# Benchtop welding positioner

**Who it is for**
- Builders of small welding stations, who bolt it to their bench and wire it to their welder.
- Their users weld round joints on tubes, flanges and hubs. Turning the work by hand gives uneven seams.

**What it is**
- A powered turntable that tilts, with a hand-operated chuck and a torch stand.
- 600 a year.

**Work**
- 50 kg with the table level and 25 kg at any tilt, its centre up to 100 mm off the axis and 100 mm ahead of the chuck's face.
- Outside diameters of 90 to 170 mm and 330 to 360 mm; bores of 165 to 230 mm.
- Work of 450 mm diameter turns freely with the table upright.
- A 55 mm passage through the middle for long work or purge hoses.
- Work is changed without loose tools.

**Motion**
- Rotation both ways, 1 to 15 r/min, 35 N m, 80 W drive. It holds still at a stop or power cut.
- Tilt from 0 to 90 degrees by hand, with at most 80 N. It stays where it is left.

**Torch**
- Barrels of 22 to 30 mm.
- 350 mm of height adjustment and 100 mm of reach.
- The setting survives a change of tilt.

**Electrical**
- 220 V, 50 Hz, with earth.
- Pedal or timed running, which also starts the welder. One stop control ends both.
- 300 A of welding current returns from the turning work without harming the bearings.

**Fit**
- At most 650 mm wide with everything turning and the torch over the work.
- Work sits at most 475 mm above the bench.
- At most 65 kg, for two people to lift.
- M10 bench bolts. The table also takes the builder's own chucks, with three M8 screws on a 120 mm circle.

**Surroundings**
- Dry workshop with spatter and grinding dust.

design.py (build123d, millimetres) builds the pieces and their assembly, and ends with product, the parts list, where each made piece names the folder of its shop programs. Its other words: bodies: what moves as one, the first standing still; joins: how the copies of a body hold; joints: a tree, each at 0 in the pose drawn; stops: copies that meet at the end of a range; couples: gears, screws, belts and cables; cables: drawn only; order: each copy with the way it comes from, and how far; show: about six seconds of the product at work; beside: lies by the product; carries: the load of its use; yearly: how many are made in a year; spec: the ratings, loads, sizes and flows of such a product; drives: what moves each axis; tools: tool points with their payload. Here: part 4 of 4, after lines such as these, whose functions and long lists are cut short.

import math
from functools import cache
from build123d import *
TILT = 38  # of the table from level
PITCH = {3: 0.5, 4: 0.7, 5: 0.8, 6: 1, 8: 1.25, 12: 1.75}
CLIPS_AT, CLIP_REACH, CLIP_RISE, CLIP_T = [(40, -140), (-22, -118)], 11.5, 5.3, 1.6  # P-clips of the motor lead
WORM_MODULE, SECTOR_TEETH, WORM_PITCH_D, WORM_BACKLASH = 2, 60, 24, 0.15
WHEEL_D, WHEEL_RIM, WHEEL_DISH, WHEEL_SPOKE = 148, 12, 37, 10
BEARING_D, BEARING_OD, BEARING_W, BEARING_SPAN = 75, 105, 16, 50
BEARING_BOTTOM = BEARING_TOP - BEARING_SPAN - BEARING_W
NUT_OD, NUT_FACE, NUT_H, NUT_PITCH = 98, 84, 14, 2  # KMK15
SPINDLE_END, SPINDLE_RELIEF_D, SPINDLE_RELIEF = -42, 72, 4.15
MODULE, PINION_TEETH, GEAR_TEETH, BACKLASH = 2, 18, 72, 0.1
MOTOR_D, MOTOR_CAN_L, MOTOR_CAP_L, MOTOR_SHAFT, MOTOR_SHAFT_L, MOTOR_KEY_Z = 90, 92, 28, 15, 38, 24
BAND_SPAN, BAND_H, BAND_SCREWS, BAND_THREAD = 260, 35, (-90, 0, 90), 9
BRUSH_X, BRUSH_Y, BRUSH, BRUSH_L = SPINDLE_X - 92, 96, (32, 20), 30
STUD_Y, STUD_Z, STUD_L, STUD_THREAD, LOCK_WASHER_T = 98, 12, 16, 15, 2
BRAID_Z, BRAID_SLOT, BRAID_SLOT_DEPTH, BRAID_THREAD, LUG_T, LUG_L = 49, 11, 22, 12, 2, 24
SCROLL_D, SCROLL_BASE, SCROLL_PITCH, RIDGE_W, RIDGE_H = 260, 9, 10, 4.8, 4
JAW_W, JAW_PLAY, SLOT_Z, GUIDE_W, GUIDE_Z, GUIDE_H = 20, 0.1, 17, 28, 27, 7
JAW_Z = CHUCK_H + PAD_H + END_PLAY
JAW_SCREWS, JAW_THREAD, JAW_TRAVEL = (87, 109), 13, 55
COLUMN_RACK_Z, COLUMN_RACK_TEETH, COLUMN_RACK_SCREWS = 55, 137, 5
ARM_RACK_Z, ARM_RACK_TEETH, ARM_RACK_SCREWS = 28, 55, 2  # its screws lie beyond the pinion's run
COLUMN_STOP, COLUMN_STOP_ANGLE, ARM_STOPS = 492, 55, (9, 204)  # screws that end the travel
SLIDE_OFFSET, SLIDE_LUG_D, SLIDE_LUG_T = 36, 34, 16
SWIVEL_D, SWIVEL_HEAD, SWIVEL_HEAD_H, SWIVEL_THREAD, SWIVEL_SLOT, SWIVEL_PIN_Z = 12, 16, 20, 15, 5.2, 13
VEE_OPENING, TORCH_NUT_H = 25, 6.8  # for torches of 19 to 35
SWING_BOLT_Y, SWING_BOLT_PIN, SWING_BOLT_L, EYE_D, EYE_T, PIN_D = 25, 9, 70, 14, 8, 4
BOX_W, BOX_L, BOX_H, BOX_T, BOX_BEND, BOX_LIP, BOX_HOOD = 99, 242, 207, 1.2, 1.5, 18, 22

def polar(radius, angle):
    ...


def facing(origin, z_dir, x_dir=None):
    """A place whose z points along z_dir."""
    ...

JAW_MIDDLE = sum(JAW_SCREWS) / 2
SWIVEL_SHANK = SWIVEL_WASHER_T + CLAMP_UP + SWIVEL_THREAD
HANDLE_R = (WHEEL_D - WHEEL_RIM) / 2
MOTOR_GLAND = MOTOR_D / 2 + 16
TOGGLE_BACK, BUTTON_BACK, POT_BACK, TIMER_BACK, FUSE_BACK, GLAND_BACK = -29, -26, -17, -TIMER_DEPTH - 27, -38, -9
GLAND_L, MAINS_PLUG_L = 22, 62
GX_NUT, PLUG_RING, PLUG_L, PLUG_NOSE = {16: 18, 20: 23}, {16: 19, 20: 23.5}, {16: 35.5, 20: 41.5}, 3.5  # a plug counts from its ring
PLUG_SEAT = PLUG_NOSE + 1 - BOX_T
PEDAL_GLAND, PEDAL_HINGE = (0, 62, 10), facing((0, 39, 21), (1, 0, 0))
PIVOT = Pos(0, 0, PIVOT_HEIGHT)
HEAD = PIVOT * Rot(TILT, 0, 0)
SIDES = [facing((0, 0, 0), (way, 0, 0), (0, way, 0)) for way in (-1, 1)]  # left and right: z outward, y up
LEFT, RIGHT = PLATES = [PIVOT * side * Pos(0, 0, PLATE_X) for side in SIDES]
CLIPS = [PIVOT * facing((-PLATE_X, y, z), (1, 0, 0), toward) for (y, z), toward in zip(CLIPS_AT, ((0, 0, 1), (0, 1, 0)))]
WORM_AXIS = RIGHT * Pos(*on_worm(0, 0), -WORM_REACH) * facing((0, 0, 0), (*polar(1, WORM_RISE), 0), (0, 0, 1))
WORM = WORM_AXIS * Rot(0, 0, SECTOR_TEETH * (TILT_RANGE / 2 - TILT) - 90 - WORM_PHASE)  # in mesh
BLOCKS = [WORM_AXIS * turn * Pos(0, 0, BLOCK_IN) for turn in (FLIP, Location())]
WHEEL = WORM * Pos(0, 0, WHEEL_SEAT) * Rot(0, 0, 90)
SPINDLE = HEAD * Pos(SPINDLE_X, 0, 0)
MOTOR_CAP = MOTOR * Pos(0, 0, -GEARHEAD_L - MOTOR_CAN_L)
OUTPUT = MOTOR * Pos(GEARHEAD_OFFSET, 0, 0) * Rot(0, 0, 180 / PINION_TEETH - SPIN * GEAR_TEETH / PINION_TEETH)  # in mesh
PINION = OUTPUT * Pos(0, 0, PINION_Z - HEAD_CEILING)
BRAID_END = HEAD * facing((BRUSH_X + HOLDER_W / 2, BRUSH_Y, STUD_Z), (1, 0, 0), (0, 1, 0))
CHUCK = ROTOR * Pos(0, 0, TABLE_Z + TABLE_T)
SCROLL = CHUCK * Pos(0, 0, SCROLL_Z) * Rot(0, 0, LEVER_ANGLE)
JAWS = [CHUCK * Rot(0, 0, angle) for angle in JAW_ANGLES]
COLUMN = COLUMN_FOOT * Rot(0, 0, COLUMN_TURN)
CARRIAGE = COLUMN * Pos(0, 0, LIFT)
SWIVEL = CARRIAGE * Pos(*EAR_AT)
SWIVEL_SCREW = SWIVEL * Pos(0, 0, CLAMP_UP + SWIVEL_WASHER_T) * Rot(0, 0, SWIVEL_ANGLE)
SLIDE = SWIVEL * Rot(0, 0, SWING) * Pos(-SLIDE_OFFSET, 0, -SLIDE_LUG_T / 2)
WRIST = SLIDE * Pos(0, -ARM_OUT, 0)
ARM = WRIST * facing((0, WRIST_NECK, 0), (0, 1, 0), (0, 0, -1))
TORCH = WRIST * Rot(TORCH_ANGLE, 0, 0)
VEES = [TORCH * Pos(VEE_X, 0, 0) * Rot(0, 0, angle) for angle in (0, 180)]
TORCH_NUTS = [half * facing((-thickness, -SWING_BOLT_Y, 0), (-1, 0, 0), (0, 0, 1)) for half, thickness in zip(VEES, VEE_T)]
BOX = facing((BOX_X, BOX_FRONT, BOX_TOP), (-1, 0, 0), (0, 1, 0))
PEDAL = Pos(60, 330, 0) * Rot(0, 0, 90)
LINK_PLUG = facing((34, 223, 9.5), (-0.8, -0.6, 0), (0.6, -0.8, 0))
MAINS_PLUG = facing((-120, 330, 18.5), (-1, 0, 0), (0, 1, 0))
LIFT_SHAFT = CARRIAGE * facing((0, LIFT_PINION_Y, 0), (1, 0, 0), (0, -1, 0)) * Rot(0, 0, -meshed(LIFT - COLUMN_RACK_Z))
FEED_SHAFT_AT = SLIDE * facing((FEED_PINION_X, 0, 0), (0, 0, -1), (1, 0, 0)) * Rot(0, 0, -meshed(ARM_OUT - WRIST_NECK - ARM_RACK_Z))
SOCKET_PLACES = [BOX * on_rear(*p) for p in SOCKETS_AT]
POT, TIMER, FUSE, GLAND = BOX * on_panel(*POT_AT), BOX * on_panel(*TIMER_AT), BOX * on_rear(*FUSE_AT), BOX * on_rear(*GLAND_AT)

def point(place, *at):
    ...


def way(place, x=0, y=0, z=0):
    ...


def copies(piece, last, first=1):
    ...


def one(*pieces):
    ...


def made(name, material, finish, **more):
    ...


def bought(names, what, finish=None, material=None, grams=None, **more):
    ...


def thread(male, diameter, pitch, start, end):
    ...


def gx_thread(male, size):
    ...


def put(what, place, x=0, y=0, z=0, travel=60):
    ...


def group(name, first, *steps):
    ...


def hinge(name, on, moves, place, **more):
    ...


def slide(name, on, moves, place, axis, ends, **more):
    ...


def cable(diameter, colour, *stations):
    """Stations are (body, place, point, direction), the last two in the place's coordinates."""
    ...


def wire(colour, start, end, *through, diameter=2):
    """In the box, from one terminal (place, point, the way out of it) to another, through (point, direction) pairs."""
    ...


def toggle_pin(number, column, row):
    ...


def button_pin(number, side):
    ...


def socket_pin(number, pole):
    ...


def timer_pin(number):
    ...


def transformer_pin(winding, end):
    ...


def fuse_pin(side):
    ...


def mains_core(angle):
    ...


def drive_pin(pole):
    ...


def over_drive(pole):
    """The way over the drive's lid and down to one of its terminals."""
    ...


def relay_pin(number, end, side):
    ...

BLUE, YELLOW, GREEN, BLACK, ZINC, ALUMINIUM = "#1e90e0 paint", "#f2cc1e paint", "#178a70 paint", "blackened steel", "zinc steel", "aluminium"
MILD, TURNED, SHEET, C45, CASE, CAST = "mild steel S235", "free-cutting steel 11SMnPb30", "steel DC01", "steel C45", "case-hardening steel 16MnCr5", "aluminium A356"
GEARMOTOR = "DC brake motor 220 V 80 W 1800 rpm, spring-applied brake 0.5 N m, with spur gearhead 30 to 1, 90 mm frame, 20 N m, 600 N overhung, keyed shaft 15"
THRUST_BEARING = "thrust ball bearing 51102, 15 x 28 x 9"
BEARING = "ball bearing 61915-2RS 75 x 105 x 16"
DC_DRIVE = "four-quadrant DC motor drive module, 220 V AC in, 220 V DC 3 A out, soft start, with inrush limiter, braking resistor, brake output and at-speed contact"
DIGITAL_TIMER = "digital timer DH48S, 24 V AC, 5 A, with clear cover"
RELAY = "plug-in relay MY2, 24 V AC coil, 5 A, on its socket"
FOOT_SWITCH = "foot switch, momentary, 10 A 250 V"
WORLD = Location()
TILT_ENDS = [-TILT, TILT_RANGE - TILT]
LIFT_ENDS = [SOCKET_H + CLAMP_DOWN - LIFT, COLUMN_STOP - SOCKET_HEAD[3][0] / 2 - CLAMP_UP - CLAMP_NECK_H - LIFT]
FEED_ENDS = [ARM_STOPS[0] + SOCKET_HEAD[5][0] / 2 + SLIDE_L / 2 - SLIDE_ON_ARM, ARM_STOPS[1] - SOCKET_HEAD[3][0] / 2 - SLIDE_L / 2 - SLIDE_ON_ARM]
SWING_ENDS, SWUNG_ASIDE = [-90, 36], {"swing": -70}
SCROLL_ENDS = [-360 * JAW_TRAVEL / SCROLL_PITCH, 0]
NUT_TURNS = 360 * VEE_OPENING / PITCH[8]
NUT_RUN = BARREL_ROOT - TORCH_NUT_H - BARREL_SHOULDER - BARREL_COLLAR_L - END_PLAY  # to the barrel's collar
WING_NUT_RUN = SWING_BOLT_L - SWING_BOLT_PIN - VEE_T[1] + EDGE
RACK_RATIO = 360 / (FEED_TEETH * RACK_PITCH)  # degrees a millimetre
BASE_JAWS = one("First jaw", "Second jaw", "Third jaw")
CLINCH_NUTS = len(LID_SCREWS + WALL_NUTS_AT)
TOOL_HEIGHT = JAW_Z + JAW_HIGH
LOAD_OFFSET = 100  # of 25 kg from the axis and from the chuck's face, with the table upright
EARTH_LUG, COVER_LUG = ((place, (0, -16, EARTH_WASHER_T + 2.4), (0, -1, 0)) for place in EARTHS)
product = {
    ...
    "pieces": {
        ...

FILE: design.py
        **made("Spindle", C45, "steel", threads=thread(True, BEARING_D, NUT_PITCH, SPINDLE_END, BEARING_BOTTOM + 1 - SPINDLE_RELIEF)),
        **made("Spindle gear", C45, BLACK), **made("Pinion", C45, BLACK), **made("Gear guard", SHEET, YELLOW), **made("Gear band", SHEET, BLUE),
        **made("Table", MILD, BLACK), **made("Brush holder", "brass C360", "nickel"), **made("Brush insulator", "phenolic laminate", "#c8b040 plastic"),
        **made("Ferrule", "phenolic laminate", "#c8b040 plastic"), **made("Brush spring", "stainless steel 304", "stainless steel"),
        **made("Chuck body", "cast iron", GREEN), **made("Scroll", "alloy steel 42CrMo4", BLACK), **made("Scroll retainer", MILD, BLACK), **made("Chuck lever", MILD, BLACK),
        **made("First jaw", CASE, BLACK), **made("Second jaw", CASE, BLACK), **made("Third jaw", CASE, BLACK), **made("Top jaw", CASE, BLACK),
        **made("Bracket plate", MILD, BLUE), **made("Bracket tube", MILD, BLUE), **made("Column socket", MILD, BLUE),
        **made("Column", MILD, "chrome"), **made("Arm", MILD, "chrome"), **made("Column rack", C45, BLACK), **made("Arm rack", "PA6", "#f0cf94 plastic"),
        **made("Rack pinion", TURNED, ZINC), **made("Pinion bush", "brass C360", "brass"), **made("Lift knob", CAST, ALUMINIUM), **made("Feed knob", CAST, ALUMINIUM),
        **made("Column clamp", CAST, ALUMINIUM), **made("Wrist", CAST, ALUMINIUM), **made("Torch clamp", CAST, ALUMINIUM), **made("Torch jaw", CAST, ALUMINIUM),
        **made("Slide housing", CAST, ALUMINIUM, threads=thread(False, SWIVEL_D, PITCH[SWIVEL_D], (SLIDE_OFFSET, 0, SLIDE_LUG_T / 2), (SLIDE_OFFSET, 0, -SLIDE_LUG_T / 2))),
        **made("Swivel screw", TURNED, ZINC, threads=thread(True, SWIVEL_D, PITCH[SWIVEL_D], -SWIVEL_SHANK, SWIVEL_THREAD + 5 - SWIVEL_SHANK)), **made("Swivel handle", TURNED, ZINC),
        **made("Control box", SHEET, BLUE), **made("Box cover", SHEET, BLUE),
        **bought("Tie screw", "ISO4762 M8x20", BLACK), **bought("Base screw", "ISO4762 M8x12", BLACK), **bought("Cap screw, Jaw screw, Bracket screw", "ISO4762 M8x16", BLACK),
        **bought("Sector screw", "ISO4762 M8x30", BLACK), **bought("Chuck screw", "ISO4762 M8x35", BLACK),
        **bought("Sleeve screw", "ISO4762 M6x16", BLACK), **bought("Table screw", "ISO4762 M6x14", BLACK),
        **bought("Block screw, Holder screw", "ISO4762 M6x20", BLACK), **bought("Standoff screw, Braid screw", "ISO4762 M6x12", BLACK),
        **bought("Ring screw", "ISO10642 M5x20", BLACK), **bought("Wheel screw, Clip screw", "ISO4762 M5x12"), **bought("Arm screw", "ISO4762 M5x10"), **bought("Worm clamp screw", "ISO4762 M4x20", BLACK), **bought("Motor screw", "ISO4762 M6x70"),
        **bought("Wrist screw", "ISO4762 M5x16", ZINC), **bought("Travel stop", "ISO4762 M3x5"), **bought("Trunnion screw", "ISO10642 M8x16", BLACK), **bought("Gear screw", "ISO10642 M6x25", BLACK),
        **bought("Retainer screw", "ISO10642 M6x16", BLACK), **bought("Lever screw", "ISO10642 M5x10", BLACK),
        **bought("Guard screw, Band screw, Relay screw, Earth screw, Pinion screw", "ISO7045 M4x8"), **bought("Lid screw, Module screw", "ISO7045 M4x6"),
        **bought("Cover screw", "ISO7045 M4x10"), **bought("Rack screw", "ISO7045 M3x5"),
        **bought("Pinion set screw", "ISO4026 M4x4"), **bought("Barrel set screw", "ISO4026 M5x6"), **bought("Column set screw", "ISO4026 M6x10"),
        **bought("Weld nut", "hexagon weld nut M6, plain steel", BLUE, MILD, 3, threads=thread(False, 6, PITCH[6], 0, 5)),
        **bought("Torch nut", "ISO4032 M8"), **bought("Torch wing nut", "DIN315 M8"), **bought("Earth nut", "ISO4032 M4"), **bought("Clip nut", "ISO4032 M5"), **bought("Clinch nut", "CLINCH M4"),
        **bought("Holder washer", "ISO7089 M6"), **bought("Bracket washer, Return washer, Torch washer", "ISO7089 M8"), **bought("Earth washer", "toothed lock washer DIN 6797 A M4", ZINC, "spring steel", 0.1),
        **bought("Wheel washer", "large washer M5 x 20", ZINC, "steel", 3), **bought("Pinion washer", "large washer M4 x 12", ZINC, "steel", 1), **bought("Swivel washer", "thick washer 13 x 32 x 3", ZINC, "steel", 16),
        **bought("Key", "parallel key DIN6885 A 4 x 4 x 20, steel C45", "bright steel", "steel C45", 2.4),
        **bought("Pinion key", "parallel key DIN6885 A 5 x 5 x 25, steel C45", "bright steel", "steel C45", 4.7),
        **bought("Return lock washer", "spring lock washer M8, DIN 127 B, 8.1 x 14.8 x 2", ZINC, "spring steel", 1.6),
        **bought("Clamp washer", "copper washer DIN 7603 A 6 x 10 x 1", "copper", "copper", 0.4),
        **bought("Knob spring", "disc spring DIN 2093 C, 20 x 10.2 x 0.5, 254 N", BLACK, "spring steel", 0.9, flexible=True), **bought("Knob shim", "shim washer DIN 988 10 x 16 x 0.5, hardened", "steel", "spring steel", 0.5),
        **bought("Pivot bush", "flanged sintered bush 25 x 32 x 20, flange 39 x 3.5", "bronze", "sintered bronze", 50),
        **bought("Worm bush", "sintered bronze bush 15 x 21 x 15", "bronze", "sintered bronze", 17),
        **bought("Thrust race", THRUST_BEARING, "steel", "bearing steel", 8.9), **bought("Thrust balls", THRUST_BEARING, "steel", "bearing steel", 6),
        **bought("Thrust washer", THRUST_BEARING, "steel", "bearing steel", 9.1),
        **bought("Bearing outer ring", BEARING, "steel", "bearing steel", 230), **bought("Bearing inner ring", BEARING, "steel", "bearing steel", 140),
        **bought("Spindle nut", "self-locking shaft nut KMK15, M75 x 2", "steel", "steel", 270, threads=thread(False, BEARING_D, NUT_PITCH, 0, NUT_H)),
        **bought("Handwheel", "spoked handwheel 148 mm, bore 12 with keyway", "chrome", "aluminium", 230,
                 threads=thread(False, 8, PITCH[8], (0, HANDLE_R - 1, WHEEL_DISH + WHEEL_RIM / 2 + 1), (0, HANDLE_R - 1, WHEEL_DISH - WHEEL_RIM / 2 - 1))),
        **bought("Wheel handle", "revolving handle 15 x 80, M8", "chrome", "steel", 95, threads=thread(True, 8, PITCH[8], -WHEEL_RIM, 0)),
        **bought("Gearhead", GEARMOTOR, ALUMINIUM, "aluminium", 1350), **bought("Gearhead shaft", GEARMOTOR, "steel", "steel", 75),
        **bought("Motor", GEARMOTOR, "#2c3a55 paint", "steel", 2150), **bought("Motor cap", GEARMOTOR, "#d8d8d2 paint", "aluminium", 260), **bought("Motor brake", GEARMOTOR, "black paint", "steel", 300),
        **bought("Brush", "copper-graphite earthing brush 32 x 20 x 30, 300 A, with braid", "copper", "copper graphite", 95),
        **bought("Braid lug", "copper cable lug M6, 25 mm2", "tinned", "copper", 8), **bought("Earth lug", "ring terminal M4, 2.5 mm2", "tinned", "copper", 1),
        **bought("Return wing screw", "wing screw M8 x 16, DIN 316, zinc steel", ZINC, "steel", 25, threads=thread(True, 8, PITCH[8], -STUD_L, 0)),
        **bought("Clamp wing screw, Worm wing screw", "wing screw M6 x 30, DIN 316, zinc steel", ZINC, "steel", 17, threads=thread(True, 6, PITCH[6], -30, 0)),
        **bought("Slide wing screw", "wing screw M4 x 25, DIN 316, zinc steel", ZINC, "steel", 5, threads=thread(True, 4, PITCH[4], -25, 0)),
        **bought("Cable clip", "rubber-lined cable clip for a 6 mm lead, M5", ZINC, "steel", 5),
        **bought("Oiler", "press-in ball oiler 10 mm", "brass", "brass", 4),
        **bought("Jaw stop", "parallel pin ISO 8734 5 x 24, hardened", "steel", "steel", 3.7),
        **bought("Swing bolt", "swing bolt M8 x 70, eye 4", ZINC, "steel", 28, threads=thread(True, 8, PITCH[8], (SWING_BOLT_L, 0, 0), (EYE_D, 0, 0))),
        **bought("Knob pin", "slotted spring pin ISO 8752 3 x 18", BLACK, "spring steel", 0.6, flexible=True),
        **bought("Handle pin", "slotted spring pin ISO 8752 4 x 16", BLACK, "spring steel", 1, flexible=True),
        **bought("Eye pin", "slotted spring pin ISO 8752 4 x 30", BLACK, "spring steel", 1.8, flexible=True),
        **bought("Toggle switch", "toggle switch M12, DPDT with centre off, 10 A 250 V", "chrome", "brass", 28, threads=thread(True, 12, 1, -BOX_T, 10)),
        **bought("Panel nut", "panel nut M12 x 1", "nickel", "brass", 2, threads=thread(False, 12, 1, 0, 2.5)),
        **bought("Pilot lamp", "pilot lamp 12 mm, 230 V, red", "black plastic", "PC", 6, threads=thread(True, 12, 1, -12, 0)), **bought("Lamp lens", "pilot lamp 12 mm, 230 V, red", "#b8282a plastic", "PC", 1),
        **bought("Reset button", "push button 12 mm, momentary, 3 A 250 V, green", "black plastic", "PC", 6, threads=thread(True, 12, 1, -12, 0)),
        **bought("Reset cap", "push button 12 mm, momentary, 3 A 250 V, green", "#1d7a48 plastic", "PC", 1),
        **bought("Stop button", "push button 12 mm, latching, 3 A 250 V, red", "black plastic", "PC", 6, threads=thread(True, 12, 1, -12, 0)),
        **bought("Stop cap", "push button 12 mm, latching, 3 A 250 V, red", "#e03a3a plastic", "PC", 1),
        **bought("Potentiometer", "rotary potentiometer 24 mm, 4k7 linear, D shaft, M8", ZINC, "steel", 22, threads=thread(True, 8, 0.75, -BOX_T, 6)),
        **bought("Potentiometer nut", "panel nut M8 x 0.75", "nickel", "brass", 1, threads=thread(False, 8, 0.75, 0, 2)),
        **bought("Speed knob", "control knob for shaft 6 mm D, 22 mm", "black plastic", "ABS", 7), **bought("Knob disc", "control knob for shaft 6 mm D, 22 mm", ALUMINIUM, "aluminium", 0.4),
        **bought("Timer", DIGITAL_TIMER, "#dcd8c8 plastic", "ABS V0", 130), **bought("Timer display", DIGITAL_TIMER, "#301414 plastic", "PC", 2), **bought("Timer cover", DIGITAL_TIMER, "clear", "PC", 9),
        **bought("Timer clip", "panel clip for a 48 mm timer", "black plastic", "PA6", 6), **bought("Timer socket", "octal socket P3G-08 with screw terminals, 250 V 6 A", "black plastic", "PBT", 40),
        **bought("Transformer", "safety isolating transformer 220 to 24 V AC, 10 VA, short-circuit proof, EI 48 in a clamp frame", ZINC, "steel", 300),
        **bought("Drive case", DC_DRIVE, "stainless steel", "steel", 230), **bought("Drive board", DC_DRIVE, "#3f9a45 plastic", "FR4", 220),
        **bought("Relay socket", RELAY, "black plastic", "PBT", 30), **bought("Relay", RELAY, "clear", "PC", 35),
        **bought("Fuse holder", "panel fuse holder M12 with fuse 5 x 20, 3 A 250 V", "black plastic", "bakelite", 7, threads=thread(True, 12, 1, -12, 0)),
        **bought("Motor socket", "GX20 panel socket, reversed, 5 female contacts, 250 V 5 A", "nickel", "zinc", 19, threads=gx_thread(True, 20)),
        **bought("Pedal socket", "GX20 panel socket, reversed, 2 female contacts, 250 V 10 A", "nickel", "zinc", 19, threads=gx_thread(True, 20)),
        **bought("Link socket", "GX16 panel socket, 2 pins, 125 V 7 A", "nickel", "zinc", 12, threads=gx_thread(True, 16)),
        **bought("Motor plug", "GX20 cable plug, reversed, 5 pins, 250 V 5 A", "nickel", "zinc", 41, threads=gx_thread(False, 20)),
        **bought("Pedal plug", "GX20 cable plug, reversed, 2 pins, 250 V 10 A", "nickel", "zinc", 41, threads=gx_thread(False, 20)),
        **bought("Link plug", "GX16 cable plug, 2 contacts, 200 V 7 A", "nickel", "zinc", 23, threads=gx_thread(False, 16)),
        **bought("Socket nut", "panel nut M20 x 1", "nickel", "brass", 2.4, threads=thread(False, 20, 1, 0, 2)),
        **bought("Link nut", "panel nut M16 x 1", "nickel", "brass", 1.4, threads=thread(False, 16, 1, 0, 2)),
        **bought("Cable gland", "cable gland M16, cord grip for 4 to 8 mm", "black plastic", "PA6", 7, threads=thread(True, 16, 1.5, GLAND_BACK, 0)),
        **bought("Gland nut", "gland lock nut M16 x 1.5", "black plastic", "PA6", 1, threads=thread(False, 16, 1.5, 0, 5)),
        **bought("Mains plug", "European mains plug CEE 7/7, 10 A, cord 3 x 1 mm2", "black plastic", "PVC", 120),
        **bought("Pedal base", FOOT_SWITCH, "black plastic", "ABS", 99), **bought("Pedal plate", FOOT_SWITCH, "black plastic", "ABS", 30),
    },
    "bodies": {
        "frame": one("Foot"),
        "crank": [*one("Worm shaft", "Key", "Handwheel", "Wheel handle", "Wheel washer", "Wheel screw"), *copies("Thrust washer", 2)],
        "head": [*one("Head top", "Head cover", "Left trunnion", "Right trunnion", "Tilt sector", "Bearing sleeve", "Gearhead", "Motor", "Motor cap", "Motor brake",
                      "Gear guard", "Gear band", "Brush insulator", "Brush holder", "Brush spring", "Brush", "Braid lug", "Braid screw", "Return washer", "Return lock washer", "Return wing screw",
                      "Bracket plate", "Bracket tube", "Column socket", "Column", "Column rack", "Travel stop"),
                 *[copy for piece in ("Head side", "Head end", "Pivot cap", "Cap screw", "Bearing outer ring", "Ferrule", "Holder washer", "Holder screw", "Weld nut", "Column set screw") for copy in copies(piece, 2)],
                 *[copy for piece in ("Cover screw", "Trunnion screw", "Sector screw", "Sleeve screw", "Motor screw", "Guard screw", "Bracket washer", "Bracket screw") for copy in copies(piece, 4)],
                 *copies("Band screw", 3), *copies("Rack screw", COLUMN_RACK_SCREWS)],
        "motor shaft": one("Gearhead shaft", "Pinion", "Pinion key", "Pinion set screw"),
        "table": [*one("Spindle", "Spindle nut", "Spindle gear", "Bearing spacer", "Table", "Chuck body", "Oiler", "Jaw stop", "Scroll retainer"), *copies("Bearing inner ring", 2),
                  *copies("Gear screw", 4), *copies("Table screw", 4), *copies("Retainer screw", 3), *copies("Chuck screw", 3)],
        "scroll": ["Scroll-1", *copies("Chuck lever", 2), *copies("Lever screw", 4)],
        **{f"jaw {k}": [jaw, f"Top jaw-{k}", *copies("Jaw screw", 2 * k, 2 * k - 1)] for k, jaw in enumerate(BASE_JAWS, 1)},
        "carriage": one("Column clamp", "Clamp washer", "Clamp wing screw", "Pinion bush", "Knob spring"),
        "lift knob": one("Rack pinion", "Knob shim", "Lift knob", "Knob pin"),
        "slide": [*one("Slide housing", "Swivel washer", "Swivel screw", "Handle pin"), "Pinion bush-2", "Knob spring-2", *copies("Slide wing screw", 2)],
        "swivel handle": one("Swivel handle"),
        "feed knob": [*one("Feed knob", "Pinion washer", "Pinion screw"), "Rack pinion-2", "Knob shim-2", "Knob pin-2"],
        "arm": [*one("Arm", "Arm rack", "Wrist", "Arm screw", "Wrist screw", "Barrel set screw"), "Travel stop-2", *copies("Rack screw", COLUMN_RACK_SCREWS + ARM_RACK_SCREWS, COLUMN_RACK_SCREWS + 1)],
        "torch": one("Torch clamp", "Swing bolt", "Eye pin"),
        "torch jaw": ["Torch jaw-1", "Swing bolt-2", "Eye pin-2"],
        "nut": one("Torch nut"),
        "wing nut": one("Torch wing nut", "Torch washer"),
    },
    "joins": [
        # MIG fillets
        ["Left plate-1", "Foot-1", "weld"], ["Right plate-1", "Foot-2", "weld"], ["Bracket tube-1", "Bracket plate-1", "weld"], ["Column socket-1", "Bracket tube-1", "weld"],
        *[[weld_nut, "Column socket-1", "weld"] for weld_nut in copies("Weld nut", 2)],
        *[[wall, "Head top-1", "weld"] for wall in copies("Head side", 2) + copies("Head end", 2)],
        *[[side, end, "weld"] for side in copies("Head side", 2) for end in copies("Head end", 2)],
        *[[f"{a}-{k}", f"{b}-{k}", "press"] for a, b in (("Pivot bush", "Pivot housing"), ("Worm bush", "Worm block")) for k in (1, 2)],
        *[[inner, "Spindle-1", "press"] for inner in copies("Bearing inner ring", 2)],
        *[[outer, "Bearing sleeve-1", "press"] for outer in copies("Bearing outer ring", 2)],
        ["Oiler-1", "Chuck body-1", "press"], ["Jaw stop-1", "Chuck body-1", "press"], ["Pinion bush-1", "Column clamp-1", "press"], ["Pinion bush-2", "Slide housing-1", "press"],
        ["Knob pin-1", "Lift knob-1", "press"], ["Knob pin-2", "Feed knob-1", "press"], ["Knob pin-1", "Rack pinion-1", "press"], ["Knob pin-2", "Rack pinion-2", "press"],
        ["Handle pin-1", "Swivel screw-1", "press"], ["Eye pin-1", "Torch clamp-1", "press"], ["Eye pin-2", "Torch jaw-1", "press"],
        *[[f"Eye pin-{k}", f"Swing bolt-{k}", "press"] for k in (1, 2)],
        ["Speed knob-1", "Potentiometer-1", "press"], ["Timer clip-1", "Timer-1", "clamp"], ["Timer socket-1", "Timer-1", "press"],
        *[[clinch, "Control box-1", "press"] for clinch in copies("Clinch nut", CLINCH_NUTS)],
    ],
    "joints": [
        hinge("crank", "frame", "crank", WORM, range=[-SECTOR_TEETH * end for end in TILT_ENDS[::-1]]),
        hinge("tilt", "frame", "head", PIVOT * SIDES[1], range=TILT_ENDS, holds_by=["Worm shaft-1", "Tilt sector-1"]),
        hinge("rotation", "head", "table", SPINDLE),
        hinge("motor shaft", "head", "motor shaft", OUTPUT),
        # The rated grip, 80 to 190 on the noses: there the first jaw meets its pin, as wound further out the jaws would leave their slots
        hinge("scroll", "table", "scroll", SCROLL, range=SCROLL_ENDS),
        *[slide(f"jaw {k}", "table", f"jaw {k}", place * Pos(JAW_MIDDLE, 0, GUIDE_Z), (1, 0, 0), [0, JAW_TRAVEL]) for k, place in enumerate(JAWS, 1)],
        slide("lift", "head", "carriage", CARRIAGE, (0, 0, 1), LIFT_ENDS, after=SWUNG_ASIDE, holds_by=["Column clamp-1", "Column-1"]),
        hinge("lift knob", "carriage", "lift knob", LIFT_SHAFT, holds_by=["Knob spring-1", "Knob shim-1"]),
        hinge("swing", "carriage", "slide", SWIVEL, range=SWING_ENDS, holds_by=["Slide housing-1", "Column clamp-1"]),
        hinge("swivel handle", "slide", "swivel handle", SWIVEL_SCREW * facing((0, 0, SWIVEL_PIN_Z), (0, -1, 0)), range=[0, 180], holds_by=["Handle pin-1", "Swivel handle-1"]),
        slide("feed", "slide", "arm", SLIDE, (0, -1, 0), FEED_ENDS, after=SWUNG_ASIDE, holds_by=["Slide housing-1", "Arm-1"]),
        hinge("feed knob", "slide", "feed knob", FEED_SHAFT_AT, holds_by=["Knob spring-2", "Knob shim-2"]),
        hinge("torch angle", "arm", "torch", WRIST * SIDES[1], holds_by=["Wrist-1", "Torch clamp-1"]),
        slide("torch jaw", "torch", "torch jaw", VEES[0], (1, 0, 0), [0, VEE_OPENING], after={"nut": NUT_TURNS, "wing nut": NUT_TURNS}, holds_by=["Torch jaw-1", "Torch clamp-1"]),
        hinge("nut", "torch jaw", "nut", TORCH_NUTS[0], type="screw", pitch=PITCH[8], range=[0, NUT_RUN * 360 / PITCH[8]]),
        hinge("wing nut", "torch", "wing nut", TORCH_NUTS[1], type="screw", pitch=PITCH[8], range=[0, WING_NUT_RUN * 360 / PITCH[8]], comes_out=True),
    ],
    "stops": [
        *[{"joint": "tilt", "at": end, "between": ["Tilt sector-1", "Worm base-1"]} for end in TILT_ENDS],
        {"joint": "jaw 1", "at": JAW_TRAVEL, "between": ["First jaw-1", "Jaw stop-1"]},
        {"joint": "lift", "at": LIFT_ENDS[0], "between": ["Column clamp-1", "Column socket-1"]}, {"joint": "lift", "at": LIFT_ENDS[1], "between": ["Column clamp-1", "Travel stop-1"]},
        {"joint": "feed", "at": FEED_ENDS[0], "between": ["Slide housing-1", "Arm screw-1"]}, {"joint": "feed", "at": FEED_ENDS[1], "between": ["Slide housing-1", "Travel stop-2"]},
        {"joint": "torch jaw", "at": 0, "between": ["Torch jaw-1", "Torch clamp-1"]}, {"joint": "torch jaw", "at": VEE_OPENING, "between": ["Torch nut-1", "Torch clamp-1"]},
    ],
    "couples": [
        {"follows": "tilt", "drive": "crank", "ratio": -1 / SECTOR_TEETH, "between": ["Tilt sector-1", "Worm shaft-1"]},
        {"follows": "motor shaft", "drive": "rotation", "ratio": -GEAR_TEETH / PINION_TEETH, "between": ["Pinion-1", "Spindle gear-1"]},
        *[{"follows": f"jaw {k}", "drive": "scroll", "ratio": -SCROLL_PITCH / 360, "between": [jaw, "Scroll-1"]} for k, jaw in enumerate(BASE_JAWS, 1)],
        {"follows": "lift knob", "drive": "lift", "ratio": RACK_RATIO, "between": ["Rack pinion-1", "Column rack-1"]},
        {"follows": "feed knob", "drive": "feed", "ratio": RACK_RATIO, "between": ["Rack pinion-2", "Arm rack-1"]},
    ],
    # 0.42 N m at the motor, 120 to 1, 70% through the gearing; 15 rpm. 25 kg at 100 off the axis, brush and run-up ask 30 N m.
    # At 35 N m the gearhead's shaft carries 9.2 N m and 520 N. At rest the brake holds 60 N m at the table: the load's 25, or 40 from the chuck's levers.
    "drives": [{"joint": "rotation", "by": ["Gearhead-1", "Gearhead shaft-1"], "rated": 35, "peak": 50, "speed": 90, "brake": True}],
    # 50 kg with the table level, 25 kg at any tilt
    "tools": [{"on": "Chuck body-1", "at": point(CHUCK, 0, 0, TOOL_HEIGHT), "payload_kg": 50}],
    "carries": [{"on": ["Chuck body-1"], "newtons": 500}],
    "beside": ["Link plug-1"],
    # Mains: 220 V AC, 3 A fuse, from the plug through the gland and the fuse to the two-pole power toggle and the lamp, then through the latching
    # stop button to the drive and the transformer, 0.8 A at most. So the stop button itself takes the power off motor, brake and welder's trigger.
    # Earth: to the box's stud, and from there to the cover's stud and the motor; the stand is bonded through the bare seats of the four standoffs.
    # Armature: up to 220 V DC either way from the drive (0.5 A rated, limited to 0.75 A), through the top socket and the five-core motor lead.
    # The drive holds a falling load to the set speed; the 30 W that this can return go into its resistor.
    # Brake: 200 V DC, 0.05 A from the drive, by the same lead. It is lifted only while the drive runs, and its springs close it at every stop or power cut.
    # Control: 24 V AC, 0.25 A from the transformer to the mode toggle, whose second pole feeds the first relay's coil from the pedal or from the timer's
    # closed contact (8 to 5). The green button starts a timed run; that relay then holds itself and the timer on, until the time is up, so no run restarts
    # after a stop or a power cut. Its other contact closes the drive's forward or reverse input, 10 mA, through the direction toggle.
    # Welder: the second relay closes its trigger, 48 V at most. Its coil is fed from the first one's through the weld toggle and the drive's at-speed contact,
    # so the arc starts only on a table that turns, after the ramp of 0.3 s, and ends before it stops; with the weld toggle off the table turns for setting up.
    # Weld return: 300 A from the table through the brush and a flat braid, 4 x 10, to the insulated holder. There is no encoder or fan.
    # The leads are sleeved up to the size of their plugs' clamps.
    "cables": [
        cable(6, "black rubber", ("frame", SOCKET_PLACES[0], (0, 0, PLUG_SEAT + PLUG_L[20]), (0, 0, 1)), ("frame", WORLD, (-272, 262, 150), (0, 0, -1)), ("frame", WORLD, (-218, 212, 72), (1, -0.9, -0.1)),
              ("frame", WORLD, (-176, 115, 95), (0.2, -1, 0.6)),
              *[("frame", clip, (-CLIP_REACH, end, CLIP_RISE), (0, 1, 0)) for clip in CLIPS for end in (-8, 8)],
              ("frame", PIVOT, (-169, -43, 0), (0, 0, 1)), ("head", HEAD, (-168, 26, 34), (0, 0.8, -0.6)), ("head", HEAD, (-161, 86, -16), (0.4, 0.4, -0.9)),
              ("head", HEAD, (-115, 92, -78), (1, 0.2, -0.7)), ("head", HEAD, (-64, 120, -130), (0, 0.1, -1)),
              ("head", MOTOR_CAP, (0, MOTOR_GLAND, -MOTOR_CAP_L / 2), (0, -1, 0))),
        cable(5, "black rubber", ("frame", SOCKET_PLACES[1], (0, 0, PLUG_SEAT + PLUG_L[20]), (0, 0, 1)), ("frame", WORLD, (-240, 285, 90), (0.3, 0.1, -1)), ("frame", WORLD, (-150, 285, 3), (1, 0, 0)),
              ("frame", PEDAL, PEDAL_GLAND, (0, -1, 0))),
        cable(7, "black rubber", ("frame", GLAND, (0, 0, GLAND_BACK), (0, 0, 1)), ("frame", GLAND, (0, 0, GLAND_L), (0, 0, 1)), ("frame", WORLD, (-262, 262, 35), (0.1, 0.6, -0.8)),
              ("frame", MAINS_PLUG, (0, 0, MAINS_PLUG_L), (0, 0, -1))),
        cable(5, "black rubber", ("frame", LINK_PLUG, (0, 0, PLUG_L[16]), (0, 0, 1)), ("frame", WORLD, (-70, 190, 3), (-1, 0.2, 0)), ("frame", WORLD, (-170, 220, 30), (-0.8, 0, 0.6)),
              ("frame", WORLD, (-224, 198, 200), (0, 0, 1)), ("frame", WORLD, (-220, 200, 271), (0.05, 0.2, 1))),
        *[cable(1.6, colour, ("frame", WORLD, (-220 + side, 200, 271), (0.05, 0.2, 1)), ("frame", WORLD, (-213 + 2 * side, 207, 287 - 2 * side), (0.4, 0.4, 1))) for side, colour in ((-1, "brown plastic"), (1, "blue plastic"))],
        cable(4, "copper", ("head", HEAD, (BRUSH_X + BRUSH[0] / 2, BRUSH_Y, BRAID_Z), (1, 0, 0)), ("head", BRAID_END, (0, 10, 32), (0, -1, 0)), ("head", BRAID_END, (0, -LUG_L - 2, 32), (0, -1, 0)),
              ("head", BRAID_END, (0, -LUG_L - 16, 18), (0, 0, -1)), ("head", BRAID_END, (0, -LUG_L, 4), (0, 1, 0))),
        wire("brown", mains_core(90), fuse_pin(1), ((206, 160, 64), (0, -1, 0.2)), ((190, 55, 72), (0, -1, 0))),
        wire("brown", fuse_pin(-1), toggle_pin(0, -1, 1), ((165, 13, 44), (-1, 0, 0)), ((85, 13, 33), (-1, 0, 0))),
        wire("blue", mains_core(210), toggle_pin(0, 1, 1), ((198, 165, 80), (-0.5, -0.7, 0.3)), ((95, 25, 68), (-0.7, -0.4, -0.5))),
        wire("green", mains_core(330), EARTH_LUG, ((212, 170, 35), (0, -0.4, -1)), ((218, 160, 12), (0.3, 0.2, -1))),
        wire("green", EARTH_LUG, socket_pin(0, 0), ((222, 110, 12), (-0.1, -1, 0.3)), ((211, 72, 36), (0, -0.4, 1))),
        wire("green", EARTH_LUG, COVER_LUG, ((228, 150, 20), (0, -0.6, 1)), ((226, 166, 66), (-0.2, 0.6, 1)), ((208, 170, 90), (-0.6, -0.6, 0.4))),
        wire("red", toggle_pin(0, -1, 0), button_pin(0, -1), ((50, 27, 54), (0, 0, 1)), diameter=1.6),
        wire("blue", toggle_pin(0, 1, 0), button_pin(0, 1), ((46, 30, 46), (0, 0, 1)), diameter=1.6),
        wire("brown", toggle_pin(0, -1, 0), button_pin(2, 1), ((42, 58, 40), (0, 1, 0.3))),
        wire("brown", button_pin(2, -1), drive_pin("L"), ((100, 80, 66), (1, 0, 0)), ((165, 76, 66), (1, -0.2, 0)), *over_drive("L")),
        wire("blue", toggle_pin(0, 1, 0), drive_pin("N"), ((75, 18, 22), (1, 0, 0)), ((165, 18, 17), (1, 0, 0))),
        wire("brown", button_pin(2, -1), transformer_pin(-1, 1), diameter=1.6),
        wire("blue", toggle_pin(0, 1, 0), transformer_pin(-1, -1), ((39, 36, 36), (0, 0.2, 1)), ((45, 47, 53), (0.6, 0.8, 0)), diameter=1.6),
        *[wire(colour, drive_pin(pole), socket_pin(0, k), ((200, 22 + 2.5 * k, 12 + 2 * k), (1, 0, 0.1)), ((217 - 2.5 * k, 54, 34), (0, 1, 0.8)))
          for k, (pole, colour) in enumerate((("brake +", "yellow"), ("brake -", "white"), ("armature +", "red"), ("armature -", "black")), 1)],
        wire("grey", (POT, (0, 0, POT_BACK), (0, 0, -1)), drive_pin("speed"), ((68, 104, 54), (1, -0.4, 0)), ((92, 50, 50), (0, -1, -0.2)), ((101, 17, 26), (1, -0.2, -0.7)), diameter=3.5),
        *[wire("white", toggle_pin(1, 1, row), drive_pin(pole), ((40 - row, 56, 14), (0, -1, 0)), ((70, 19 + row, 12), (1, 0, 0)), ((112, 19 + row, 13), (1, 0, 0)), diameter=1.6)
          for row, pole in ((1, "forward"), (-1, "reverse"))],
        wire("white", toggle_pin(1, 1, 0), relay_pin(0, -1, -1), ((48, 104, 24), (0.4, 1, 0.4)), ((96, 118, 60), (1, 0.1, 0.3)), ((136, 132, 62), (0.6, 0.6, -0.5)), diameter=1.6),
        wire("white", relay_pin(0, 1, -1), drive_pin("common"), ((184, 125, 62), (-0.2, -1, 0)), *over_drive("common"), diameter=1.6),
        wire("red", transformer_pin(1, 1), toggle_pin(2, 1, 0), ((66, 80, 68), (-1, 0.3, 0.3)), diameter=1.6),
        wire("red", toggle_pin(2, 1, 1), socket_pin(1, 0), ((130, 92, 72), (1, 0.2, 0)), ((198, 99, 64), (1, 0, -0.4)), diameter=1.6),
        wire("red", socket_pin(1, 1), toggle_pin(2, -1, 1), ((190, 104, 72), (-1, -0.2, 0.3)), ((100, 82, 81), (-1, -0.2, 0)), diameter=1.6),
        wire("red", toggle_pin(2, -1, 0), relay_pin(0, 1, 1), ((110, 105, 86), (1, 0.6, 0)), ((176, 152, 74), (1, 0.2, -0.6)), diameter=1.6),
        wire("red", toggle_pin(2, 1, -1), button_pin(1, -1), ((52, 62, 66), (0, -1, -0.2)), diameter=1.6),
        wire("red", toggle_pin(2, 1, -1), relay_pin(0, -1, 0), ((100, 114, 74), (1, 0.6, 0)), ((138, 143, 62), (0.5, 0.3, -1)), diameter=1.6),
        wire("red", button_pin(1, 1), timer_pin(7), ((75, 66, 76), (0.6, 1, 0.2)), ((122, 140, 80), (0.3, 1, -0.1)), diameter=1.6),
        wire("red", relay_pin(0, 1, 0), timer_pin(8), ((174, 149, 70), (-1, 0.1, 0.1)), diameter=1.6),
        wire("red", timer_pin(7), timer_pin(8), ((115, 170, 61), (0, 0, -1)), diameter=1.6),
        wire("red", timer_pin(5), toggle_pin(2, -1, -1), ((120, 128, 68), (0, -0.7, 0.7)), ((80, 100, 82), (-1, -0.3, 0)), diameter=1.6),
        wire("blue", transformer_pin(1, -1), relay_pin(0, -1, 1), ((98, 72, 60), (0.6, 0.8, 0)), ((134, 140, 58), (0.4, 0.9, -0.3)), diameter=1.6),
        wire("blue", relay_pin(0, -1, 1), timer_pin(2), ((132, 162, 40), (-1, 0.6, 0)), diameter=1.6),
        wire("blue", relay_pin(0, -1, 1), relay_pin(1, -1, 1), ((140, 168, 46), (0, 1, 0)), diameter=1.6),
        wire("red", relay_pin(0, 1, 1), toggle_pin(3, -1, 0), ((192, 147, 62), (0.3, -0.3, 1)), diameter=1.6),
        wire("red", toggle_pin(3, -1, 1), drive_pin("at speed 1"), ((170, 108, 66), (-0.6, -0.8, -0.1)), *over_drive("at speed 1"), diameter=1.6),
        wire("red", relay_pin(1, 1, 1), drive_pin("at speed 2"), ((184, 152, 70), (-0.2, -1, 0)), *over_drive("at speed 2"), diameter=1.6),
        wire("black", relay_pin(1, 1, -1), socket_pin(2, 1), ((197, 156, 52), (0.6, -1, 0)), diameter=1.6),
        wire("black", relay_pin(1, -1, -1), socket_pin(2, 0), ((160, 166, 68), (1, -0.2, 0)), ((200, 150, 62), (0.6, -0.7, -0.4)), diameter=1.6),
    ],
    # The screws in head, table, chuck and handwheel, and the pinions' screws, go in with medium threadlocker.
    # Both bearings are pressed into the bare sleeve by their outer rings, over a pilot that centres the spacer. This cartridge is pressed onto the spindle
    # by a tube on the lower inner ring, with the spindle's flange on the anvil; the spacer takes the push to the upper ring, so none goes through the balls.
    # The swivel screw is run in with its handle upright.
    "order": [
        group("head", "Head top-1", put(copies("Head side", 2), HEAD, z=-1), put("Head end-1", HEAD, x=-1), put("Head end-2", HEAD, x=1),
              group("cartridge", "Bearing sleeve-1", put(one("Bearing outer ring", "Bearing inner ring"), HEAD, z=-1),
                    put("Bearing spacer-1", HEAD, z=1, travel=80), put(["Bearing outer ring-2", "Bearing inner ring-2"], HEAD, z=1)),
              group("spindle", "Spindle-1", put("Spindle gear-1", HEAD, z=-1, travel=120), put(copies("Gear screw", 4), HEAD, z=1),
                    put("@cartridge", HEAD, z=-1, travel=100), put("Spindle nut-1", HEAD, z=-1)),
              put("@spindle", HEAD, z=1, travel=130), put(copies("Sleeve screw", 4), HEAD, z=-1, travel=110),
              group("gearmotor", one("Gearhead", "Gearhead shaft", "Motor", "Motor cap", "Motor brake"), put("Pinion key-1", OUTPUT, x=1, travel=10)),
              put("@gearmotor", HEAD, z=-1, travel=140), put(copies("Motor screw", 4), HEAD, z=-1, travel=200),
              put("Pinion-1", HEAD, z=1), put("Pinion set screw-1", PINION, x=-1, travel=20),
              put("Head cover-1", HEAD, z=-1), put(copies("Cover screw", 4), HEAD, z=-1),
              put("Left trunnion-1", HEAD, x=-1), put(copies("Trunnion screw", 4), HEAD, x=-1),
              put("Right trunnion-1", HEAD, x=1), put("Tilt sector-1", HEAD, x=1), put(copies("Sector screw", 4), HEAD, x=1),
              put("Gear band-1", HEAD, z=1), *[put(f"Band screw-{k}", HEAD, *polar(1, a), travel=20) for k, a in enumerate(BAND_SCREWS, 1)],
              put("Gear guard-1", HEAD, z=1, travel=80), put(copies("Guard screw", 2), HEAD, y=-1), put(copies("Guard screw", 4, 3), HEAD, y=1),
              put("Brush insulator-1", HEAD, y=1), put("Brush holder-1", HEAD, y=1), *[put(copies(piece, 2), HEAD, y=1) for piece in ("Ferrule", "Holder washer", "Holder screw")],
              put("Brush spring-1", HEAD, z=1), put("Brush-1", HEAD, z=1),
              *[put(copy, HEAD, x=1, travel=30) for copy in one("Braid lug", "Braid screw")], *[put(copy, HEAD, x=-1) for copy in one("Return washer", "Return lock washer", "Return wing screw")]),
        *[group(name, f"Foot-{k}", put(plate, WORLD, z=1),
                group(f"{name} pivot", f"Pivot housing-{k}", put(f"Pivot bush-{k}", place, z=-1)), put(f"@{name} pivot", place, z=-1),
                put(f"Pivot ring-{k}", place, z=1), put(copies("Ring screw", 4 * k, 4 * k - 3), place, z=1), *more)
          for k, name, plate, place, more in (
              (1, "left frame", "Left plate-1", LEFT, [put(copies("Standoff", 4), LEFT, z=1), put(copies("Standoff screw", 4), LEFT, z=-1),
                                                        put(copies("Cable clip", 2), LEFT, z=-1), put(copies("Clip screw", 2), LEFT, z=-1), put(copies("Clip nut", 2), LEFT, z=1)]),
              (2, "right frame", "Right plate-1", RIGHT, [put("Worm base-1", RIGHT, z=-1), put("Base screw-1", RIGHT, z=1)]))],
        {"put": ["@left frame"]}, put(copies("Tie rod", 2), WORLD, x=1), put(copies("Tie screw", 2), WORLD, x=-1),
        put("@head", WORLD, x=1), put("@right frame", WORLD, x=1), put(copies("Tie screw", 4, 3), WORLD, x=1),
        *[put(f"{piece}-{k}", place, z=1) for k, place in enumerate(PLATES, 1) for piece in ("Pivot cap", "Cap screw")],
        *[group(f"block {k}", f"Worm block-{k}", put(f"Worm bush-{k}", place, z=1)) for k, place in enumerate(BLOCKS, 1)],
        group("worm", "Worm shaft-1", *[put(what, place, z=1, travel=120) for k, place in enumerate(BLOCKS, 1) for what in ([f"Thrust {part}-{k}" for part in ("washer", "balls", "race")], f"@block {k}")]),
        {"put": ["@worm"], "path": [way(WORM_AXIS, y=45), way(WORM_AXIS, z=250)]}, put(copies("Block screw", 4), WORLD, x=1),
        put("Worm clamp-1", WORM_AXIS, z=1, travel=120), put(copies("Worm clamp screw", 2), WORM_AXIS, z=1), put("Worm wing screw-1", WORM_AXIS, x=-1, travel=40),
        put("Key-1", WHEEL, y=1, travel=15), *[put(copy, WORM, z=1) for copy in one("Handwheel", "Wheel washer", "Wheel screw", "Wheel handle")],
        put("Table-1", HEAD, z=1), put(copies("Table screw", 4), HEAD, z=1),
        group("levered scroll", "Scroll-1", put(copies("Chuck lever", 2), HEAD, z=-1), put(copies("Lever screw", 4), HEAD, z=-1)),
        group("chuck", "Chuck body-1", put("Oiler-1", HEAD, z=1), *[put(jaw, place, x=1, travel=120) for jaw, place in zip(BASE_JAWS, JAWS)], put("Jaw stop-1", HEAD, z=1),
              put("@levered scroll", HEAD, z=-1), put("Scroll retainer-1", HEAD, z=-1), put(copies("Retainer screw", 3), HEAD, z=-1),
              put(copies("Top jaw", 3), HEAD, z=1), put(copies("Jaw screw", 6), HEAD, z=1)),
        put("@chuck", HEAD, z=1), put(copies("Chuck screw", 3), HEAD, z=1),
        group("box", "Control box-1", put(copies("Clinch nut", 2), BOX, y=1, travel=10), put(copies("Clinch nut", 4, 3), BOX, z=-1, travel=10), put(copies("Clinch nut", CLINCH_NUTS, 5), BOX, z=-1),
              put("Earth screw-1", BOX, z=-1), *[put(copy, BOX, z=1, travel=20) for copy in one("Earth washer", "Earth lug", "Earth nut")]),
        put("@box", BOX, z=1), put(copies("Standoff screw", 8, 5), BOX, z=1, travel=120),
        put(copies("Toggle switch", 3), BOX, x=1, travel=35), put(copies("Panel nut", 3), BOX, x=-1),
        *[put(one(*pair), BOX, x=-1) for pair in (("Pilot lamp", "Lamp lens"), ("Reset button", "Reset cap"), ("Stop button", "Stop cap"))], put(copies("Panel nut", 7, 5), BOX, x=1, travel=30),
        put("Potentiometer-1", BOX, x=1, travel=30), put("Potentiometer nut-1", BOX, x=-1), put(one("Speed knob", "Knob disc"), BOX, x=-1),
        put(one("Timer", "Timer display", "Timer cover"), BOX, x=-1, travel=100), put("Timer clip-1", BOX, x=1, travel=100), put("Timer socket-1", BOX, x=1, travel=20),
        put(one("Drive case", "Drive board"), BOX, z=1, travel=120), *[put([f"Relay socket-{k}", f"Relay-{k}"], BOX, z=1, travel=120) for k in (1, 2)],
        put(copies("Module screw", 2) + copies("Relay screw", 4), BOX, z=1, travel=120), put("Transformer-1", BOX, z=1, travel=120), put(copies("Module screw", 4, 3), BOX, z=1, travel=120),

        put("Fuse holder-1", BOX, x=1), put("Panel nut-8", BOX, x=-1, travel=40), put(one("Motor socket", "Pedal socket", "Link socket"), BOX, x=-1, travel=15),
        put(copies("Socket nut", 2) + one("Link nut"), BOX, x=1), put("Toggle switch-4", BOX, x=-1, travel=35), put("Panel nut-4", BOX, x=1),
        put("Cable gland-1", BOX, x=1), {"put": ["Gland nut-1"], "path": [way(BOX, x=-14), way(BOX, y=-12), way(BOX, z=100)]}, put(one("Motor plug", "Pedal plug"), BOX, x=1),
        group("lid", "Box cover-1", put("Earth screw-2", BOX, z=1), *[put(f"Earth {piece}-2", BOX, z=-1, travel=20) for piece in ("washer", "lug", "nut")]),
        put("@lid", BOX, z=1, travel=120), put(copies("Lid screw", 2), BOX, y=-1), put(copies("Lid screw", 4, 3), BOX, z=1),
        group("bracket", "Bracket tube-1", put("Bracket plate-1", HEAD, y=-1), put("Column socket-1", HEAD, z=1), put(copies("Weld nut", 2), HEAD, y=1)),
        put("@bracket", HEAD, y=1), put(copies("Bracket washer", 4), HEAD, y=1), put(copies("Bracket screw", 4), HEAD, y=1),
        group("column", "Column-1", put("Column rack-1", COLUMN, y=1), put(copies("Rack screw", COLUMN_RACK_SCREWS), COLUMN, y=1)),
        put("@column", HEAD, z=1), put(copies("Column set screw", 2), HEAD, y=1),
        put("Column clamp-1", HEAD, z=1, travel=350), put("Travel stop-1", COLUMN, *polar(1, COLUMN_STOP_ANGLE)), put("Clamp washer-1", COLUMN, x=1), put("Clamp wing screw-1", COLUMN, x=1),
        *[put(copy, LIFT_SHAFT, z=1) for copy in one("Rack pinion", "Pinion bush", "Knob spring", "Knob shim", "Lift knob")], put("Knob pin-1", LIFT_SHAFT, x=-1, travel=25),
        group("racked arm", "Arm-1", put("Arm rack-1", ARM, y=1), put(copies("Rack screw", COLUMN_RACK_SCREWS + ARM_RACK_SCREWS, COLUMN_RACK_SCREWS + 1), ARM, y=1),
              put("Wrist-1", ARM, z=-1), put("Arm screw-1", ARM, x=1)),
        *[group(f"vee {k}", half, put(f"Swing bolt-{k}", place, y=1), put(f"Eye pin-{k}", place, z=1)) for k, (half, place) in enumerate(zip(one("Torch clamp", "Torch jaw"), VEES), 1)],
        group("vees", "@vee 1", put("@vee 2", TORCH, x=1, travel=80), put("Torch nut-1", TORCH, x=-1, travel=45), put("Torch washer-1", TORCH, x=1), put("Torch wing nut-1", TORCH, x=1)),
        group("torch arm", "Slide housing-1", put("@racked arm", SLIDE, y=-1, travel=140), put("Travel stop-2", ARM, x=1),
              *[put(copy, FEED_SHAFT_AT, z=1) for copy in ("Rack pinion-2", "Pinion bush-2", "Knob spring-2", "Knob shim-2", "Feed knob-1")], put("Knob pin-2", FEED_SHAFT_AT, x=-1, travel=25),
              put("Pinion washer-1", HEAD, z=1), put("Pinion screw-1", HEAD, z=1), put(copies("Slide wing screw", 2), HEAD, z=1),
              put("@vees", WRIST, x=1), put(one("Barrel set screw", "Wrist screw"), HEAD, z=-1)),
        put("@torch arm", SLIDE, x=-1, travel=100), put("Swivel washer-1", HEAD, z=1),
        group("swivel lever", "Swivel screw-1", put("Swivel handle-1", HEAD, z=1), put("Handle pin-1", SWIVEL_SCREW, y=1)),
        put("@swivel lever", HEAD, z=1),
        put(one("Pedal base", "Pedal plate"), WORLD, y=1), put(one("Mains plug", "Link plug"), WORLD, z=1, travel=30),
    ],
    "show": [
        {"move": {"scroll": -540}, "seconds": 1},
        {"move": {"crank": SECTOR_TEETH * TILT, "lift": 60}, "seconds": 1.5},
        {"move": {"feed": 40, "swing": 8, "torch angle": -15}, "seconds": 0.7},
        {"move": {"rotation": 180}, "seconds": 2, "steady": True},
        {"move": {"crank": -SECTOR_TEETH * 45, "rotation": 360}, "seconds": 2, "steady": True},
    ],
    "spec": {"grams": 58500, "volts": 220, "watts": 80, "mates": [["Table-1", "PCD 120"]],
             "loads": [{"on": "Chuck body-1", "newtons": 250, "way": way(HEAD, y=-1), "at": point(CHUCK, LOAD_OFFSET, 0, JAW_Z + LOAD_OFFSET)}, {"joint": "rotation", "newton_metres": 35}]},
}
